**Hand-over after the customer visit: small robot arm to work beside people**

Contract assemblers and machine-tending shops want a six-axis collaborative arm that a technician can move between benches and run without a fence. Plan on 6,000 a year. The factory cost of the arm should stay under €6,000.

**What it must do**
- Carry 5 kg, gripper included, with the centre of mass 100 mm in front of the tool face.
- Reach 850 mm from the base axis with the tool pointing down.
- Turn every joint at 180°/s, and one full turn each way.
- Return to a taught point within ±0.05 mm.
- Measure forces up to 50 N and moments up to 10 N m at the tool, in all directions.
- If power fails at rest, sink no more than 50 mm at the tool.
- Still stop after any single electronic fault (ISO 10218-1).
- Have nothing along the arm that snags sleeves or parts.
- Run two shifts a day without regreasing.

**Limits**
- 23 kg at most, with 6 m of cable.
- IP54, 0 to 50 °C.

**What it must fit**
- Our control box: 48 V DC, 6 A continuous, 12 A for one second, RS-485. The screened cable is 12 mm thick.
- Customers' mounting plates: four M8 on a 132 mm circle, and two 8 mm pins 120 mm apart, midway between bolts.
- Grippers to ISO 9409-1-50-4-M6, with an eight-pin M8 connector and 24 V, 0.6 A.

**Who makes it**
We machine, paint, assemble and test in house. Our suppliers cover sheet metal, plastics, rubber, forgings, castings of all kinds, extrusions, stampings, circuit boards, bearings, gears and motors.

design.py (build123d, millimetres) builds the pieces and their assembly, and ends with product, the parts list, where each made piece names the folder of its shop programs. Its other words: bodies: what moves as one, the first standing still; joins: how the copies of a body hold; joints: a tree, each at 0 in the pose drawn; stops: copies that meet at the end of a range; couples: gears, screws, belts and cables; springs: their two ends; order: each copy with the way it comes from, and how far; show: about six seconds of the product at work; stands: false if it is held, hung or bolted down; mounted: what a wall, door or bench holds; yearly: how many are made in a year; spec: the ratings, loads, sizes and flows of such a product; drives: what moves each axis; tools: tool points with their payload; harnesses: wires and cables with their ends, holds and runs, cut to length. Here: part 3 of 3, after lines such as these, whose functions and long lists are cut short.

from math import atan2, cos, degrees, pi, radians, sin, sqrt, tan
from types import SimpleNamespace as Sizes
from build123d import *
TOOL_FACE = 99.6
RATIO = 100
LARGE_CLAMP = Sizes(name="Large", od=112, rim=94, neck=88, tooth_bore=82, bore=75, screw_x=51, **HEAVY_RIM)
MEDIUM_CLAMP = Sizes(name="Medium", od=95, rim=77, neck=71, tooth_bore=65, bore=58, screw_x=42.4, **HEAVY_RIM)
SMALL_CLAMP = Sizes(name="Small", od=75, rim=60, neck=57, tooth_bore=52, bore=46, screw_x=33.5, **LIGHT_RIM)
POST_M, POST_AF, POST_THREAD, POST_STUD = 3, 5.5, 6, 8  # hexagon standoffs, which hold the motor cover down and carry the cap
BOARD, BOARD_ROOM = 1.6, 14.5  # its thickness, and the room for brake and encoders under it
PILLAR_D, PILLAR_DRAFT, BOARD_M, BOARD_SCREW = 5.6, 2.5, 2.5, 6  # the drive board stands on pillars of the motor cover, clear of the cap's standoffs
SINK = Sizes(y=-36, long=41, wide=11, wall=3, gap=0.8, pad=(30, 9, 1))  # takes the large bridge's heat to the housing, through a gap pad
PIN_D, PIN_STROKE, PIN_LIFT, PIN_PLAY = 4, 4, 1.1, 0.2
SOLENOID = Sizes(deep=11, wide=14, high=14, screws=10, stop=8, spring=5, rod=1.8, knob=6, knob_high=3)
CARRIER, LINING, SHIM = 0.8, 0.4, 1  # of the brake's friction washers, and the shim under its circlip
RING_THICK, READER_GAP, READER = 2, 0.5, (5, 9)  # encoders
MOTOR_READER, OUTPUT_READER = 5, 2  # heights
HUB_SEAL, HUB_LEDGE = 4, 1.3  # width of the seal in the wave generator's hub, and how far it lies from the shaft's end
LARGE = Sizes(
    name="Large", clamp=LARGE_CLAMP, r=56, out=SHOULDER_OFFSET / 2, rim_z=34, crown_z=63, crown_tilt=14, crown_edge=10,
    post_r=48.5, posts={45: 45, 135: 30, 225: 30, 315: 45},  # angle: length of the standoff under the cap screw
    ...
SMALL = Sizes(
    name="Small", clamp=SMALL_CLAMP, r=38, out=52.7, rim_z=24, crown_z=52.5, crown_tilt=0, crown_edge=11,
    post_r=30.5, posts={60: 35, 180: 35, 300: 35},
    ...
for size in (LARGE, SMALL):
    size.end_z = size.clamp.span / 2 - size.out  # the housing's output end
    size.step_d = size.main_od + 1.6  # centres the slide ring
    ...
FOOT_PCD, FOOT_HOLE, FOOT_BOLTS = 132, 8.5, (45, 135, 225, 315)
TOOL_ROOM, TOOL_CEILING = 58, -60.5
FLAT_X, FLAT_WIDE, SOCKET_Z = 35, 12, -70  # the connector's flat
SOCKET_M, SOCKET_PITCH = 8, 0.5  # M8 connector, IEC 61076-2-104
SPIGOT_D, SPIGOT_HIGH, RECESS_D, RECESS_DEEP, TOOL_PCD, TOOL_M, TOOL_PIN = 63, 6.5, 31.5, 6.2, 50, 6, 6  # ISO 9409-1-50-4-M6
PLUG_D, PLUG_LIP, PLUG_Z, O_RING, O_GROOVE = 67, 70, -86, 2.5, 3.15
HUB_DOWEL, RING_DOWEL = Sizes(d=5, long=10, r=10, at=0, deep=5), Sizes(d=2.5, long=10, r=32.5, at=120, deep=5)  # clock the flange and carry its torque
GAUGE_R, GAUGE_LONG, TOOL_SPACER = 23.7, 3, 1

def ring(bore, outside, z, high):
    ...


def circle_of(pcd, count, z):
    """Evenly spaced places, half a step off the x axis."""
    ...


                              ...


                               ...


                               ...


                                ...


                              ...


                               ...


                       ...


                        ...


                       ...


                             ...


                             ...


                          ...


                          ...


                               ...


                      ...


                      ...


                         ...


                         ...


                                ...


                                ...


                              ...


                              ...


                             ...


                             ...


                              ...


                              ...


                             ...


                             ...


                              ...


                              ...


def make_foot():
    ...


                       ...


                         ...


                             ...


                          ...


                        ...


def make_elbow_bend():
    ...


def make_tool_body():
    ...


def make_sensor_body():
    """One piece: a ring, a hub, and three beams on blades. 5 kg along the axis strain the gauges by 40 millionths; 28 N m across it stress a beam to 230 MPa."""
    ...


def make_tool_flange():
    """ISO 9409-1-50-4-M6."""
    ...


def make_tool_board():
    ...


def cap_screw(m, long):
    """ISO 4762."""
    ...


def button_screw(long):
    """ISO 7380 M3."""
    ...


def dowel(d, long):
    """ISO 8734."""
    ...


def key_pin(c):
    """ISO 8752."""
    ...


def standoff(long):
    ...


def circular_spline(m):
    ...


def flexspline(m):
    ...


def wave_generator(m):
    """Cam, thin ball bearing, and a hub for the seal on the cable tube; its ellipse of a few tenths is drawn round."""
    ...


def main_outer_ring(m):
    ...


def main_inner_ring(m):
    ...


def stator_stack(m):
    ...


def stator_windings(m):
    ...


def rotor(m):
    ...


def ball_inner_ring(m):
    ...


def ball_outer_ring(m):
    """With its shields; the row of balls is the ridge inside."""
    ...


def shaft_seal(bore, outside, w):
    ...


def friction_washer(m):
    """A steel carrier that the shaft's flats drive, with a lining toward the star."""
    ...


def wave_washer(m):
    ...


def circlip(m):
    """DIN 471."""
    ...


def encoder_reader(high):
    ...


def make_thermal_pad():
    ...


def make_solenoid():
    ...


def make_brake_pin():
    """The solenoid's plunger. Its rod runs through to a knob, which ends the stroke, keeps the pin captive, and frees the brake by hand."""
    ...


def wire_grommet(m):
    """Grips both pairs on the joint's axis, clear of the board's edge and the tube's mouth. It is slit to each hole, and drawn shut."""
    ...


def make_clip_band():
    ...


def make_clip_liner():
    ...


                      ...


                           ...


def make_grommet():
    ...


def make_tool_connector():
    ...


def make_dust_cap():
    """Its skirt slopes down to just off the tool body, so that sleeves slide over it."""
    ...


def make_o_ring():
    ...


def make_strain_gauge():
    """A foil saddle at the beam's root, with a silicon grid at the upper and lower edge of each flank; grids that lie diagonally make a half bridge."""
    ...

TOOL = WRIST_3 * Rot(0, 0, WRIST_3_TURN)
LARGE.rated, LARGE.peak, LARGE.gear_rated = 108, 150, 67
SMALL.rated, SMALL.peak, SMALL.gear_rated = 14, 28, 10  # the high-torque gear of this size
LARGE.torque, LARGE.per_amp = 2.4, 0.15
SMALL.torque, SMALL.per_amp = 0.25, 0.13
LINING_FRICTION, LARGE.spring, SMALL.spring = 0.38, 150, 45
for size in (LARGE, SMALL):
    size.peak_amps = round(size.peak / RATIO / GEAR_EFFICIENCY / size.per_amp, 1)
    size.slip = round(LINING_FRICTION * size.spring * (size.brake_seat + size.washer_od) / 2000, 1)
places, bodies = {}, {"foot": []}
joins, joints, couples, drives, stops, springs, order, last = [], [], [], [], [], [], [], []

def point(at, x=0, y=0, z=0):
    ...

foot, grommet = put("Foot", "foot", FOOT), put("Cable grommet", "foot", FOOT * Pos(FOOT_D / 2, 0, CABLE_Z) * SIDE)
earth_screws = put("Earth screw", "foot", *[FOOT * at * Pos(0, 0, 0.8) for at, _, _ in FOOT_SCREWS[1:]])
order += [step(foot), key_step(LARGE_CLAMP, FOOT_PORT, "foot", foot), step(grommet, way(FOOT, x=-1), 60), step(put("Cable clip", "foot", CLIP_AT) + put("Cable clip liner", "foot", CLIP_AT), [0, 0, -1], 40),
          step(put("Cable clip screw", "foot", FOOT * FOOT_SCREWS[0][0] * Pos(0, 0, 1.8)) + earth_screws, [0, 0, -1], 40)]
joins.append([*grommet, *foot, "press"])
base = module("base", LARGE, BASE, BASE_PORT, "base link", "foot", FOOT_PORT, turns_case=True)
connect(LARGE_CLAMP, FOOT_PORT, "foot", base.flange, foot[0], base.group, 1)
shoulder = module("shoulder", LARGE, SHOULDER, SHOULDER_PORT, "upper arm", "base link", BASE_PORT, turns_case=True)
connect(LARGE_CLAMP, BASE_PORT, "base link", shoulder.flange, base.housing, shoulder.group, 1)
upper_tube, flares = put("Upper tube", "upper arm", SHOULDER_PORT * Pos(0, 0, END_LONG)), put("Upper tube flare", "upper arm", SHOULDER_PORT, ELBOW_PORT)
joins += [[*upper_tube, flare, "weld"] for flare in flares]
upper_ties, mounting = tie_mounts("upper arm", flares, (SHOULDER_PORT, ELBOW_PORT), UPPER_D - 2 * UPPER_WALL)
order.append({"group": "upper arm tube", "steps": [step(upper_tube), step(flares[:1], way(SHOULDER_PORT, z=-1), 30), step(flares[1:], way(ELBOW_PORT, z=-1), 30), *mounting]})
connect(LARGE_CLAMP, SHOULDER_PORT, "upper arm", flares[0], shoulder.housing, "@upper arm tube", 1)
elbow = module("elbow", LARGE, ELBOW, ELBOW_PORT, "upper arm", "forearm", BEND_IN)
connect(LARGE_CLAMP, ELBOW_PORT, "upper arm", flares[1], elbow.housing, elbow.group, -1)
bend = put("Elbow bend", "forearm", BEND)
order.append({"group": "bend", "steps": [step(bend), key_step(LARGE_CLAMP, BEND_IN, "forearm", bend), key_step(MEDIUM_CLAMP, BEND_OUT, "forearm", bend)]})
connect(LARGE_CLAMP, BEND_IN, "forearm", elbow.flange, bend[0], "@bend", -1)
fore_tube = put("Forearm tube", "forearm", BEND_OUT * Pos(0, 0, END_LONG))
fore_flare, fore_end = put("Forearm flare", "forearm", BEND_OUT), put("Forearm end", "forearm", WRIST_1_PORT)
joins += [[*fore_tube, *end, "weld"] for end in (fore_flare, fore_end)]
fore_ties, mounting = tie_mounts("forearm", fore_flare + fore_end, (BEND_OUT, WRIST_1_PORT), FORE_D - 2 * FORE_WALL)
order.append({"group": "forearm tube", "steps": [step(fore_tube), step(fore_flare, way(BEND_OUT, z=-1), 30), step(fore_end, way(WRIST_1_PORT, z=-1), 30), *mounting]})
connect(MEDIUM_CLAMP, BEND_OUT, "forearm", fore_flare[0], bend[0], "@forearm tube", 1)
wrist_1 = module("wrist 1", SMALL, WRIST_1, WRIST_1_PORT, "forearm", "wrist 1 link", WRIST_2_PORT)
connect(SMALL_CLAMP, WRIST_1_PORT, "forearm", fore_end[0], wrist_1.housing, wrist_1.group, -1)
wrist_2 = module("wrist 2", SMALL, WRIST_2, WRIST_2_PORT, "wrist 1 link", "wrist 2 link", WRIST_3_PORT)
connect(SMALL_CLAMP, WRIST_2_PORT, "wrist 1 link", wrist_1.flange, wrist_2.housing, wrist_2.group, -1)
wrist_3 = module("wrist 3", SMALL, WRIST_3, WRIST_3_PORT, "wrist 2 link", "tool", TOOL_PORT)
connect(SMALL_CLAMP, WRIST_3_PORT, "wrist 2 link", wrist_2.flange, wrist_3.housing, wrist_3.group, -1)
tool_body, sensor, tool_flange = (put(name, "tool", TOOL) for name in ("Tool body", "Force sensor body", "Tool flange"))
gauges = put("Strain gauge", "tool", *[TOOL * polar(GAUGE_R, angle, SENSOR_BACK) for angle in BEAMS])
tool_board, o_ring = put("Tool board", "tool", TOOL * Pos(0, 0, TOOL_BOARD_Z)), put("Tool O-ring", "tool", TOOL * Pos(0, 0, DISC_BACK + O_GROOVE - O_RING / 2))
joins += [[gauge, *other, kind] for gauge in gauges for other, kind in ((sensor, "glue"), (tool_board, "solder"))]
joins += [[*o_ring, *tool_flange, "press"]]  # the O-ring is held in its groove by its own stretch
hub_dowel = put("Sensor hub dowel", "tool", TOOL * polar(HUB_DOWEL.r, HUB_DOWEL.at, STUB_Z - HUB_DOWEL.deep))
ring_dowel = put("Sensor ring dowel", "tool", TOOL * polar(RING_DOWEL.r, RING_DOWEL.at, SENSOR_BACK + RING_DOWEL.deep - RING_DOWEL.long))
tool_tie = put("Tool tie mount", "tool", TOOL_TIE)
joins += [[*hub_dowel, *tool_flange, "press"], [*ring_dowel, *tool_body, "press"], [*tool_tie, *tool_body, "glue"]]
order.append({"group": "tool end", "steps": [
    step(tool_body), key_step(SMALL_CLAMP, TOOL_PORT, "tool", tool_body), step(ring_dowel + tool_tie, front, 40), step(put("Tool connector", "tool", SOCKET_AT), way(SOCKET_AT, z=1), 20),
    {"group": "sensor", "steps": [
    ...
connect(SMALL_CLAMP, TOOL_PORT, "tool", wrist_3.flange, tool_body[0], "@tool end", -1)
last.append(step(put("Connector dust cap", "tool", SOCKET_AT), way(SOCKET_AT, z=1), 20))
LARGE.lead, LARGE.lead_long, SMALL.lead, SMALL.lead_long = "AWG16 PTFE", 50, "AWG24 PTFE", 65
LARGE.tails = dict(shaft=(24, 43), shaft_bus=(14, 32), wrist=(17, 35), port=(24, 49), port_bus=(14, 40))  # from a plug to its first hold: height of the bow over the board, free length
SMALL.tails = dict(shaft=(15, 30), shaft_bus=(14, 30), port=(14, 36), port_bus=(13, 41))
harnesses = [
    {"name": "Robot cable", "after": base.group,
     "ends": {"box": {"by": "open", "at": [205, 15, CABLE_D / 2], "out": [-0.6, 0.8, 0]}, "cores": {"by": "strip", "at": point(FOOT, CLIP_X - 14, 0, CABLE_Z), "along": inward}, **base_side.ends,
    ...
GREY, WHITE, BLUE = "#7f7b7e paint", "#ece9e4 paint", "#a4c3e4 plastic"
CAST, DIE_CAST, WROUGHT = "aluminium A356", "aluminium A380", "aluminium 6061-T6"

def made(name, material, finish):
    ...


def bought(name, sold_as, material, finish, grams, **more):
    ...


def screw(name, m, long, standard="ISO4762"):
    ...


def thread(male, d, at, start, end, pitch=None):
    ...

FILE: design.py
def module_pieces(m, grams):
    n, g = m.name, Sizes(**grams)
    gear = f"strain wave reducer, hollow-shaft cup component set {m.gear}, {RATIO} to 1, {m.gear_rated} N m"
    main = f"sealed bolted crossed roller bearing {m.main_id} x {m.main_od} x {m.main_w}, static {g.static} kN"
    motor = f"frameless torque motor {m.stator_od} x {m.stack}, bore {m.rotor_bore}, {m.torque} N m, wound for 3000 rpm at 48 V"
    ball = f"thin section ball bearing {m.journal} x {m.ball_od} x {m.ball_w}, shielded, C3"
    fast, slow = f"magnetic encoder ring and reader {m.motor_ring}, bore {m.ring_seat}, 16 bit", f"magnetic encoder ring and two readers {m.output_ring}, bore {m.tube_end}, absolute 19 bit"
    return {
        **made(f"{n} housing", CAST, GREY), **made(f"{n} cap", "PC-ABS", BLUE), **made(f"{n} gasket", "foam", "black rubber"), **made(f"{n} slide ring", "PTFE", "#7f7b7e plastic"),
        **made(f"{n} output flange", "steel C45", "blackened steel"), **made(f"{n} motor shaft", "steel C45", "steel"), **made(f"{n} cable tube", "alloy steel 42CrMo4", "steel"),
        **made(f"{n} motor cover", DIE_CAST, "aluminium"), **made(f"{n} brake star", "spring steel", "steel"), **made(f"{n} drive board", "FR4", "green"),
        **bought(f"{n} circular spline", gear, "cast iron", "grey steel", g.spline), **bought(f"{n} flexspline", gear, "alloy steel", "bright steel", g.cup),
        **bought(f"{n} wave generator", gear, "bearing steel", "bright steel", g.cam),
        **bought(f"{n} main bearing outer ring", main, "bearing steel", "ground steel", g.outer),
        **bought(f"{n} main bearing inner ring", main, "bearing steel", "ground steel", g.inner, threads=[thread(False, m.main_m, at, 0, m.main_w) for at in circle_of(m.inner_pcd, m.main_n, m.main_z)]),
        **bought(f"{n} stator", motor, "laminated silicon steel", "steel", g.stack), **bought(f"{n} stator windings", motor, "copper, potted", "copper", g.windings),
        **bought(f"{n} rotor", motor, "steel ring with neodymium magnets", "nickel", g.rotor),
        **bought(f"{n} motor bearing inner ring", ball, "bearing steel", "ground steel", g.ball[0]), **bought(f"{n} motor bearing outer ring", ball, "bearing steel", "ground steel", g.ball[1]),
        **bought(f"{n} shaft seal", f"rotary shaft seal {m.journal} x {m.seal_od} x {m.seal_w}, nbr", "rubber", "black rubber", g.seal),
        **bought(f"{n} tube seal", f"rotary shaft seal {m.tube_od} x {m.hub_seal} x {HUB_SEAL}, nbr", "rubber", "black rubber", g.hub_seal),
        **dowel_piece(f"{n} flexspline dowel", m.dowel_d, m.dowel_long),
        **bought(f"{n} wire grommet", f"slit rubber grommet with two holes, for a {m.window} mm hole in {BOARD} mm", "rubber", "black rubber", g.grommet),
        **bought(f"{n} brake friction washer", f"friction washer {m.brake_seat} x {m.washer_od} x {CARRIER + LINING:.1f}, bore with two flats, with a bonded dry lining", "hardened steel, organic lining", "blackened steel", g.lined),
        **bought(f"{n} brake shim", f"shim ring {m.brake_seat} x {m.washer_od} x {SHIM}, steel, DIN 988", "steel strip, cold rolled", "steel", g.shim),
        **bought(f"{n} brake wave spring", f"wave spring washer {m.brake_seat} x {m.washer_od} x {m.wave_t}, free height {m.wave_free}, {m.spring} N at {m.wave_h}, for a brake that slips at {m.slip} N m",
                 "spring steel", "bright steel", g.wave, flexible=True),
        **bought(f"{n} brake circlip", f"shaft circlip DIN 471 {m.brake_seat} x {m.clip_t}", "spring steel", "blackened spring steel", g.clip, flexible=True),
        **bought(f"{n} motor encoder ring", fast, "steel with a magnetic track", "blackened steel", g.rings[0]), **bought(f"{n} motor encoder reader", fast, "glass-epoxy board with tinned copper pads", "black plastic", 0.5),
        **bought(f"{n} output encoder ring", slow, "steel with a magnetic track", "blackened steel", g.rings[1]), **bought(f"{n} output encoder reader", slow, "glass-epoxy board with tinned copper pads", "black plastic", 0.3),
        **screw(f"{n} spline screw, thread lock", m.spline_m, m.spline_screw), **screw(f"{n} bearing screw, thread lock", m.main_m, m.outer_screw),
        **screw(f"{n} flange screw, thread lock", m.main_m, m.inner_screw), **screw(f"{n} flexspline screw, thread lock", m.boss_m, m.boss_screw), **screw(f"{n} cap screw", POST_M, m.cap_screw, "ISO7380")}  # cap screws: with a locking patch


def clamp_pieces(c):
    return {**made(f"{c.name} clamp half, plain", DIE_CAST, "aluminium"), **made(f"{c.name} clamp half, tapped", DIE_CAST, "aluminium"),
            **made(f"{c.name} band", "rubber NBR", "black rubber"), **screw(f"{c.name} clamp screw, thread lock", c.m, c.screw)}


def standoff_piece(long):
    return bought(f"Cap standoff {long} mm", f"male-female hexagon standoff M{POST_M} x {long} + {POST_STUD}, {POST_AF} across flats, steel, with a locking patch", "steel", "zinc steel", round(0.2 * long, 1),
                  threads=[thread(True, POST_M, Location(), 0, -POST_STUD), thread(False, POST_M, Location(), long, long - POST_THREAD)])


def dowel_piece(name, d, long):
    return bought(name, f"dowel pin ISO 8734 {d} m6 x {long}, hardened", "hardened steel", "ground steel", round(0.0061 * d * d * long, 2))


def key_piece(c):
    return bought(f"Key pin {c.key_d} mm", f"slotted spring pin ISO 8752 {c.key_d} x {c.key_long}, heavy duty", "spring steel", "blackened steel", round(0.0038 * c.key_d**2 * c.key_long, 2))


def placed(name, piece):
    return [at * piece for at in places[name]]


if __name__ == "__main__":
    assembly = Compound(children=[
        *placed("Foot", make_foot()),  # Foot
        *placed("Upper tube", make_upper_tube()),  # Upper tube
        *placed("Upper tube flare", make_upper_tube_flare()),  # Upper tube flare
        *placed("Elbow bend", make_elbow_bend()),  # Elbow bend
        *placed("Forearm tube", make_forearm_tube()),  # Forearm tube
        *placed("Forearm flare", make_forearm_flare()),  # Forearm flare
        *placed("Forearm end", make_forearm_end()),  # Forearm end
        *placed("Long small housing", make_long_small_housing()),  # Long small housing
        *placed("Large housing", make_large_housing()),  # Large housing
        *placed("Large cap", make_large_cap()),  # Large cap
        *placed("Large gasket", make_large_gasket()),  # Large gasket
        *placed("Large slide ring", make_large_slide_ring()),  # Large slide ring
        *placed("Large output flange", make_large_output_flange()),  # Large output flange
        *placed("Large motor shaft", make_large_motor_shaft()),  # Large motor shaft
        *placed("Large cable tube", make_large_cable_tube()),  # Large cable tube
        *placed("Large motor cover", make_large_motor_cover()),  # Large motor cover
        *placed("Large brake star", make_large_brake_star()),  # Large brake star
        *placed("Large drive board", make_large_drive_board()),  # Large drive board
        *placed("Large circular spline", circular_spline(LARGE)),  # Large circular spline
        *placed("Large flexspline", flexspline(LARGE)),  # Large flexspline
        *placed("Large wave generator", wave_generator(LARGE)),  # Large wave generator
        *placed("Large main bearing outer ring", main_outer_ring(LARGE)),  # Large main bearing outer ring
        *placed("Large main bearing inner ring", main_inner_ring(LARGE)),  # Large main bearing inner ring
        *placed("Large stator", stator_stack(LARGE)),  # Large stator
        *placed("Large stator windings", stator_windings(LARGE)),  # Large stator windings
        *placed("Large rotor", rotor(LARGE)),  # Large rotor
        *placed("Large motor bearing inner ring", ball_inner_ring(LARGE)),  # Large motor bearing inner ring
        *placed("Large motor bearing outer ring", ball_outer_ring(LARGE)),  # Large motor bearing outer ring
        *placed("Large shaft seal", shaft_seal(LARGE.journal, LARGE.seal_od, LARGE.seal_w)),  # Large shaft seal
        *placed("Large tube seal", shaft_seal(LARGE.tube_od, LARGE.hub_seal, HUB_SEAL)),  # Large tube seal
        *placed("Large flexspline dowel", dowel(LARGE.dowel_d, LARGE.dowel_long)),  # Large flexspline dowel
        *placed("Large wire grommet", wire_grommet(LARGE)),  # Large wire grommet
        *placed("Large brake friction washer", friction_washer(LARGE)),  # Large brake friction washer
        *placed("Large brake shim", ring(LARGE.brake_seat + 0.1, LARGE.washer_od, 0, SHIM)),  # Large brake shim
        *placed("Large brake wave spring", wave_washer(LARGE)),  # Large brake wave spring
        *placed("Large brake circlip", circlip(LARGE)),  # Large brake circlip
        *placed("Large motor encoder ring", ring(LARGE.ring_seat, LARGE.motor_ring, 0, RING_THICK)),  # Large motor encoder ring
        *placed("Large output encoder ring", ring(LARGE.tube_end, LARGE.output_ring, 0, RING_THICK)),  # Large output encoder ring
        *placed("Large motor encoder reader", encoder_reader(MOTOR_READER)),  # Large motor encoder reader
        *placed("Large output encoder reader", encoder_reader(OUTPUT_READER)),  # Large output encoder reader
        *placed("Large spline screw, thread lock", cap_screw(LARGE.spline_m, LARGE.spline_screw)),  # Large spline screw, thread lock
        *placed("Large bearing screw, thread lock", cap_screw(LARGE.main_m, LARGE.outer_screw)),  # Large bearing screw, thread lock
        *placed("Large flange screw, thread lock", cap_screw(LARGE.main_m, LARGE.inner_screw)),  # Large flange screw, thread lock
        *placed("Large flexspline screw, thread lock", cap_screw(LARGE.boss_m, LARGE.boss_screw)),  # Large flexspline screw, thread lock
        *placed("Large cap screw", button_screw(LARGE.cap_screw)),  # Large cap screw
        *placed("Small housing", make_small_housing()),  # Small housing
        *placed("Small cap", make_small_cap()),  # Small cap
        *placed("Small gasket", make_small_gasket()),  # Small gasket
        *placed("Small slide ring", make_small_slide_ring()),  # Small slide ring
        *placed("Small output flange", make_small_output_flange()),  # Small output flange
        *placed("Small motor shaft", make_small_motor_shaft()),  # Small motor shaft
        *placed("Small cable tube", make_small_cable_tube()),  # Small cable tube
        *placed("Small motor cover", make_small_motor_cover()),  # Small motor cover
        *placed("Small brake star", make_small_brake_star()),  # Small brake star
        *placed("Small drive board", make_small_drive_board()),  # Small drive board
        *placed("Small circular spline", circular_spline(SMALL)),  # Small circular spline
        *placed("Small flexspline", flexspline(SMALL)),  # Small flexspline
        *placed("Small wave generator", wave_generator(SMALL)),  # Small wave generator
        *placed("Small main bearing outer ring", main_outer_ring(SMALL)),  # Small main bearing outer ring
        *placed("Small main bearing inner ring", main_inner_ring(SMALL)),  # Small main bearing inner ring
        *placed("Small stator", stator_stack(SMALL)),  # Small stator
        *placed("Small stator windings", stator_windings(SMALL)),  # Small stator windings
        *placed("Small rotor", rotor(SMALL)),  # Small rotor
        *placed("Small motor bearing inner ring", ball_inner_ring(SMALL)),  # Small motor bearing inner ring
        *placed("Small motor bearing outer ring", ball_outer_ring(SMALL)),  # Small motor bearing outer ring
        *placed("Small shaft seal", shaft_seal(SMALL.journal, SMALL.seal_od, SMALL.seal_w)),  # Small shaft seal

        *placed("Small tube seal", shaft_seal(SMALL.tube_od, SMALL.hub_seal, HUB_SEAL)),  # Small tube seal
        *placed("Small flexspline dowel", dowel(SMALL.dowel_d, SMALL.dowel_long)),  # Small flexspline dowel
        *placed("Small wire grommet", wire_grommet(SMALL)),  # Small wire grommet
        *placed("Small brake friction washer", friction_washer(SMALL)),  # Small brake friction washer
        *placed("Small brake shim", ring(SMALL.brake_seat + 0.1, SMALL.washer_od, 0, SHIM)),  # Small brake shim
        *placed("Small brake wave spring", wave_washer(SMALL)),  # Small brake wave spring
        *placed("Small brake circlip", circlip(SMALL)),  # Small brake circlip
        *placed("Small motor encoder ring", ring(SMALL.ring_seat, SMALL.motor_ring, 0, RING_THICK)),  # Small motor encoder ring
        *placed("Small output encoder ring", ring(SMALL.tube_end, SMALL.output_ring, 0, RING_THICK)),  # Small output encoder ring
        *placed("Small motor encoder reader", encoder_reader(MOTOR_READER)),  # Small motor encoder reader
        *placed("Small output encoder reader", encoder_reader(OUTPUT_READER)),  # Small output encoder reader
        *placed("Small spline screw, thread lock", cap_screw(SMALL.spline_m, SMALL.spline_screw)),  # Small spline screw, thread lock
        *placed("Small bearing screw, thread lock", cap_screw(SMALL.main_m, SMALL.outer_screw)),  # Small bearing screw, thread lock
        *placed("Small flange screw, thread lock", cap_screw(SMALL.main_m, SMALL.inner_screw)),  # Small flange screw, thread lock
        *placed("Small flexspline screw, thread lock", cap_screw(SMALL.boss_m, SMALL.boss_screw)),  # Small flexspline screw, thread lock
        *placed("Small cap screw", button_screw(SMALL.cap_screw)),  # Small cap screw
        *placed("Large clamp half, plain", make_large_clamp_plain()),  # Large clamp half, plain
        *placed("Large clamp half, tapped", make_large_clamp_tapped()),  # Large clamp half, tapped
        *placed("Large band", make_large_band()),  # Large band
        *placed("Large clamp screw, thread lock", cap_screw(LARGE_CLAMP.m, LARGE_CLAMP.screw)),  # Large clamp screw, thread lock
        *placed("Medium clamp half, plain", make_medium_clamp_plain()),  # Medium clamp half, plain
        *placed("Medium clamp half, tapped", make_medium_clamp_tapped()),  # Medium clamp half, tapped
        *placed("Medium band", make_medium_band()),  # Medium band
        *placed("Medium clamp screw, thread lock", cap_screw(MEDIUM_CLAMP.m, MEDIUM_CLAMP.screw)),  # Medium clamp screw, thread lock
        *placed("Small clamp half, plain", make_small_clamp_plain()),  # Small clamp half, plain
        *placed("Small clamp half, tapped", make_small_clamp_tapped()),  # Small clamp half, tapped
        *placed("Small band", make_small_band()),  # Small band
        *placed("Small clamp screw, thread lock", cap_screw(SMALL_CLAMP.m, SMALL_CLAMP.screw)),  # Small clamp screw, thread lock
        *placed("Key pin 3 mm", key_pin(LARGE_CLAMP)),  # Key pin 3 mm
        *placed("Key pin 2 mm", key_pin(SMALL_CLAMP)),  # Key pin 2 mm
        *placed("Cap standoff 30 mm", standoff(30)),  # Cap standoff 30 mm
        *placed("Cap standoff 35 mm", standoff(35)),  # Cap standoff 35 mm
        *placed("Cap standoff 45 mm", standoff(45)),  # Cap standoff 45 mm
        *placed("Drive board screw, thread lock", cap_screw(BOARD_M, BOARD_SCREW)),  # Drive board screw, thread lock
        *placed("Thermal pad", make_thermal_pad()),  # Thermal pad
        *placed("Brake solenoid", make_solenoid()),  # Brake solenoid
        *placed("Brake pin", make_brake_pin()),  # Brake pin
        *placed("Brake pin spring", ring(2.2, 2.8, 0, SOLENOID.spring)),  # Brake pin spring
        *placed("Solenoid screw, thread lock", cap_screw(2, 6)),  # Solenoid screw, thread lock
        *placed("Cable clip", make_clip_band()),  # Cable clip
        *placed("Cable clip liner", make_clip_liner()),  # Cable clip liner
        *placed("Tie mount", make_tie_mount()),  # Tie mount
        *placed("Cable grommet", make_grommet()),  # Cable grommet
        *placed("Cable clip screw", cap_screw(5, 10)),  # Cable clip screw
        *placed("Earth screw", cap_screw(4, 8)),  # Earth screw
        *placed("Tool body", make_tool_body()),  # Tool body
        *placed("Force sensor body", make_sensor_body()),  # Force sensor body
        *placed("Tool flange", make_tool_flange()),  # Tool flange
        *placed("Tool board", make_tool_board()),  # Tool board
        *placed("Strain gauge", make_strain_gauge()),  # Strain gauge
        *placed("Sensor hub dowel", dowel(HUB_DOWEL.d, HUB_DOWEL.long)),  # Sensor hub dowel
        *placed("Sensor ring dowel", dowel(RING_DOWEL.d, RING_DOWEL.long)),  # Sensor ring dowel
        *placed("Tool tie mount", make_tool_tie_mount()),  # Tool tie mount
        *placed("Tool O-ring", make_o_ring()),  # Tool O-ring
        *placed("Tool connector", make_tool_connector()),  # Tool connector
        *placed("Connector dust cap", make_dust_cap()),  # Connector dust cap
        *placed("Sensor hub screw, thread lock", cap_screw(4, 12)),  # Sensor hub screw, thread lock
        *placed("Sensor ring screw, thread lock", cap_screw(2.5, 25)),  # Sensor ring screw, thread lock
        *placed("Tool board screw, thread lock", cap_screw(2.5, 8)),  # Tool board screw, thread lock
        *placed("Tool board spacer", ring(2.7, 5, 0, TOOL_SPACER)),  # Tool board spacer
    ])

SOLENOID_UNIT, CLIP_UNIT = f"pull solenoid 12 V, 3 W, stroke {PIN_STROKE}, with captive through plunger, knob, return spring and solder pins", "P-clip 12 mm, band 12 wide, rubber-lined steel, M5"
TIE_UNIT = "cable tie mount 12 x 9.5 for 2.5 mm ties, with an acrylic foam pad"
product = {
    "name": "Six-axis collaborative robot arm",
    "yearly": 6000,
    "pieces": {
        **made("Foot", CAST, WHITE), **made("Elbow bend", CAST, GREY), **made("Upper tube", WROUGHT, WHITE), **made("Upper tube flare", WROUGHT, WHITE),
        **made("Forearm tube", WROUGHT, WHITE), **made("Forearm flare", WROUGHT, WHITE), **made("Forearm end", WROUGHT, WHITE),
        **made("Tool body", WROUGHT, WHITE), **made("Tool flange", "aluminium 7075-T6", WHITE), **made("Force sensor body", "aluminium 7075-T6", "aluminium"), **made("Tool board", "FR4", "green"),
        **module_pieces(LARGE, dict(spline=180, cup=84, cam=126, outer=300, inner=255, static=28, stack=291, windings=170, rotor=191, ball=(10, 15), seal=3.5, hub_seal=1.8, grommet=0.8, lined=3.3, shim=3.7, wave=1.6, clip=1.8, rings=(17, 7))),
        **module_pieces(SMALL, dict(spline=43, cup=18, cam=27, outer=115, inner=105, static=11, stack=40, windings=43, rotor=32, ball=(3, 5), seal=1.2, hub_seal=1, grommet=0.4, lined=1.2, shim=1.3, wave=0.3, clip=0.7, rings=(13, 5))),
        **made("Long small housing", CAST, GREY),
        **clamp_pieces(LARGE_CLAMP), **clamp_pieces(MEDIUM_CLAMP), **clamp_pieces(SMALL_CLAMP),
        **key_piece(LARGE_CLAMP), **key_piece(SMALL_CLAMP), **standoff_piece(30), **standoff_piece(35), **standoff_piece(45), **screw("Drive board screw, thread lock", BOARD_M, BOARD_SCREW),
        **bought("Thermal pad", "thermal gap pad {} x {} x {}, 3 W/mK, insulating, self-adhesive".format(*SINK.pad), "silicone", "grey rubber", 0.7),
        **dowel_piece("Sensor hub dowel", HUB_DOWEL.d, HUB_DOWEL.long), **dowel_piece("Sensor ring dowel", RING_DOWEL.d, RING_DOWEL.long),
        **bought("Brake solenoid", SOLENOID_UNIT, "zinc steel", "zinc steel", 12, threads=[thread(False, 2, Pos(0, y * SOLENOID.screws / 2), 0, 6) for y in (-1, 1)]),
        **bought("Brake pin", SOLENOID_UNIT, "nickel-plated steel", "steel", 2.1),
        **bought("Brake pin spring", SOLENOID_UNIT, "spring steel", "steel", 0.06, flexible=True), **screw("Solenoid screw, thread lock", 2, 6),
        **bought("Cable clip", CLIP_UNIT, "zinc steel", "zinc steel", 5.9), **bought("Cable clip liner", CLIP_UNIT, "rubber", "black rubber", 1.3, flexible=True),
        **bought("Tie mount", TIE_UNIT, "PA6", "white plastic", 0.3), **bought("Tool tie mount", TIE_UNIT + ", for the tool body", "PA6", "white plastic", 0.3),
        **bought("Cable grommet", "rubber sleeve grommet, 12 mm cable, 15 mm hole", "rubber", "black rubber", 1), **screw("Cable clip screw", 5, 10), **screw("Earth screw", 4, 8),
        **bought("Tool connector", "circular connector M8 A, 8 pins, panel, front mount, with seal and leads, 30 V, 1.5 A", "brass, nickel plated", "nickel", 5,
                 threads=[thread(True, SOCKET_M, Location(), 0, TOOL_ROOM / 2 - FLAT_X, SOCKET_PITCH), thread(True, SOCKET_M, Location(), 1.5, 8, 1)]),
        **bought("Connector dust cap", "screw-on dust cap for an M8 connector, with a sloping skirt 20 wide", "PA6", "#ece9e4 plastic", 0.8, threads=[thread(False, SOCKET_M, Location(), 1.5, 8.8, 1)]),
        **bought("Strain gauge", "silicon strain gauges on a foil carrier, two half bridges of 1000 ohms, with ribbon", "polyimide foil", "#c8862a plastic", 0.05),
        "Tool O-ring": {"bought": f"ORING {PLUG_D}x{O_RING}"},
        **screw("Sensor hub screw, thread lock", 4, 12), **screw("Sensor ring screw, thread lock", 2.5, 25), **screw("Tool board screw, thread lock", 2.5, 8),
        **bought("Tool board spacer", f"nylon spacer 2.7 x 5 x {TOOL_SPACER}", "PA6", "white plastic", 0.02),
    },
    "bodies": bodies, "joins": joins, "joints": joints, "stops": stops, "springs": springs, "couples": couples, "drives": drives,
    "tools": [{"on": tool_flange[0], "at": point(TOOL, z=-TOOL_FACE), "payload_kg": 5}],  # held by the wrist without end with its centre up to 140 mm from the face
    "harnesses": harnesses,
    "order": order + last,
    "show": [
        {"move": {"shoulder": -59, "elbow": 4, "wrist 1": 37, "wrist 2": 3, "wrist 3": -90}, "seconds": 1.1},
        {"move": {"shoulder": -82, "elbow": -3, "wrist 1": 7}, "seconds": 0.6},
        {"move": {"shoulder": -59, "elbow": 4, "wrist 1": 37}, "seconds": 0.6},
        {"move": {"base": -60, "shoulder": -50, "elbow": 45, "wrist 1": 30, "wrist 2": 70, "wrist 3": 90}, "seconds": 1.2},
        {"move": {"base": -110, "shoulder": -63, "elbow": 23, "wrist 1": 52, "wrist 2": 3, "wrist 3": 270}, "seconds": 1.2},
        {"move": {"shoulder": -81, "elbow": 11, "wrist 1": 22}, "seconds": 0.6},
        {"move": {"base": 0, "shoulder": 0, "elbow": 0, "wrist 1": 0, "wrist 2": 0, "wrist 3": 0}, "seconds": 1.8}],
    "stands": False, "mounted": foot,
    "spec": {"grams": 20600, "volts": 48, "watts": 200, "ip": 54, "celsius": [0, 50], "mates": [[tool_flange[0], f"PCD {TOOL_PCD}"], [foot[0], f"PCD {FOOT_PCD}"]]},
}
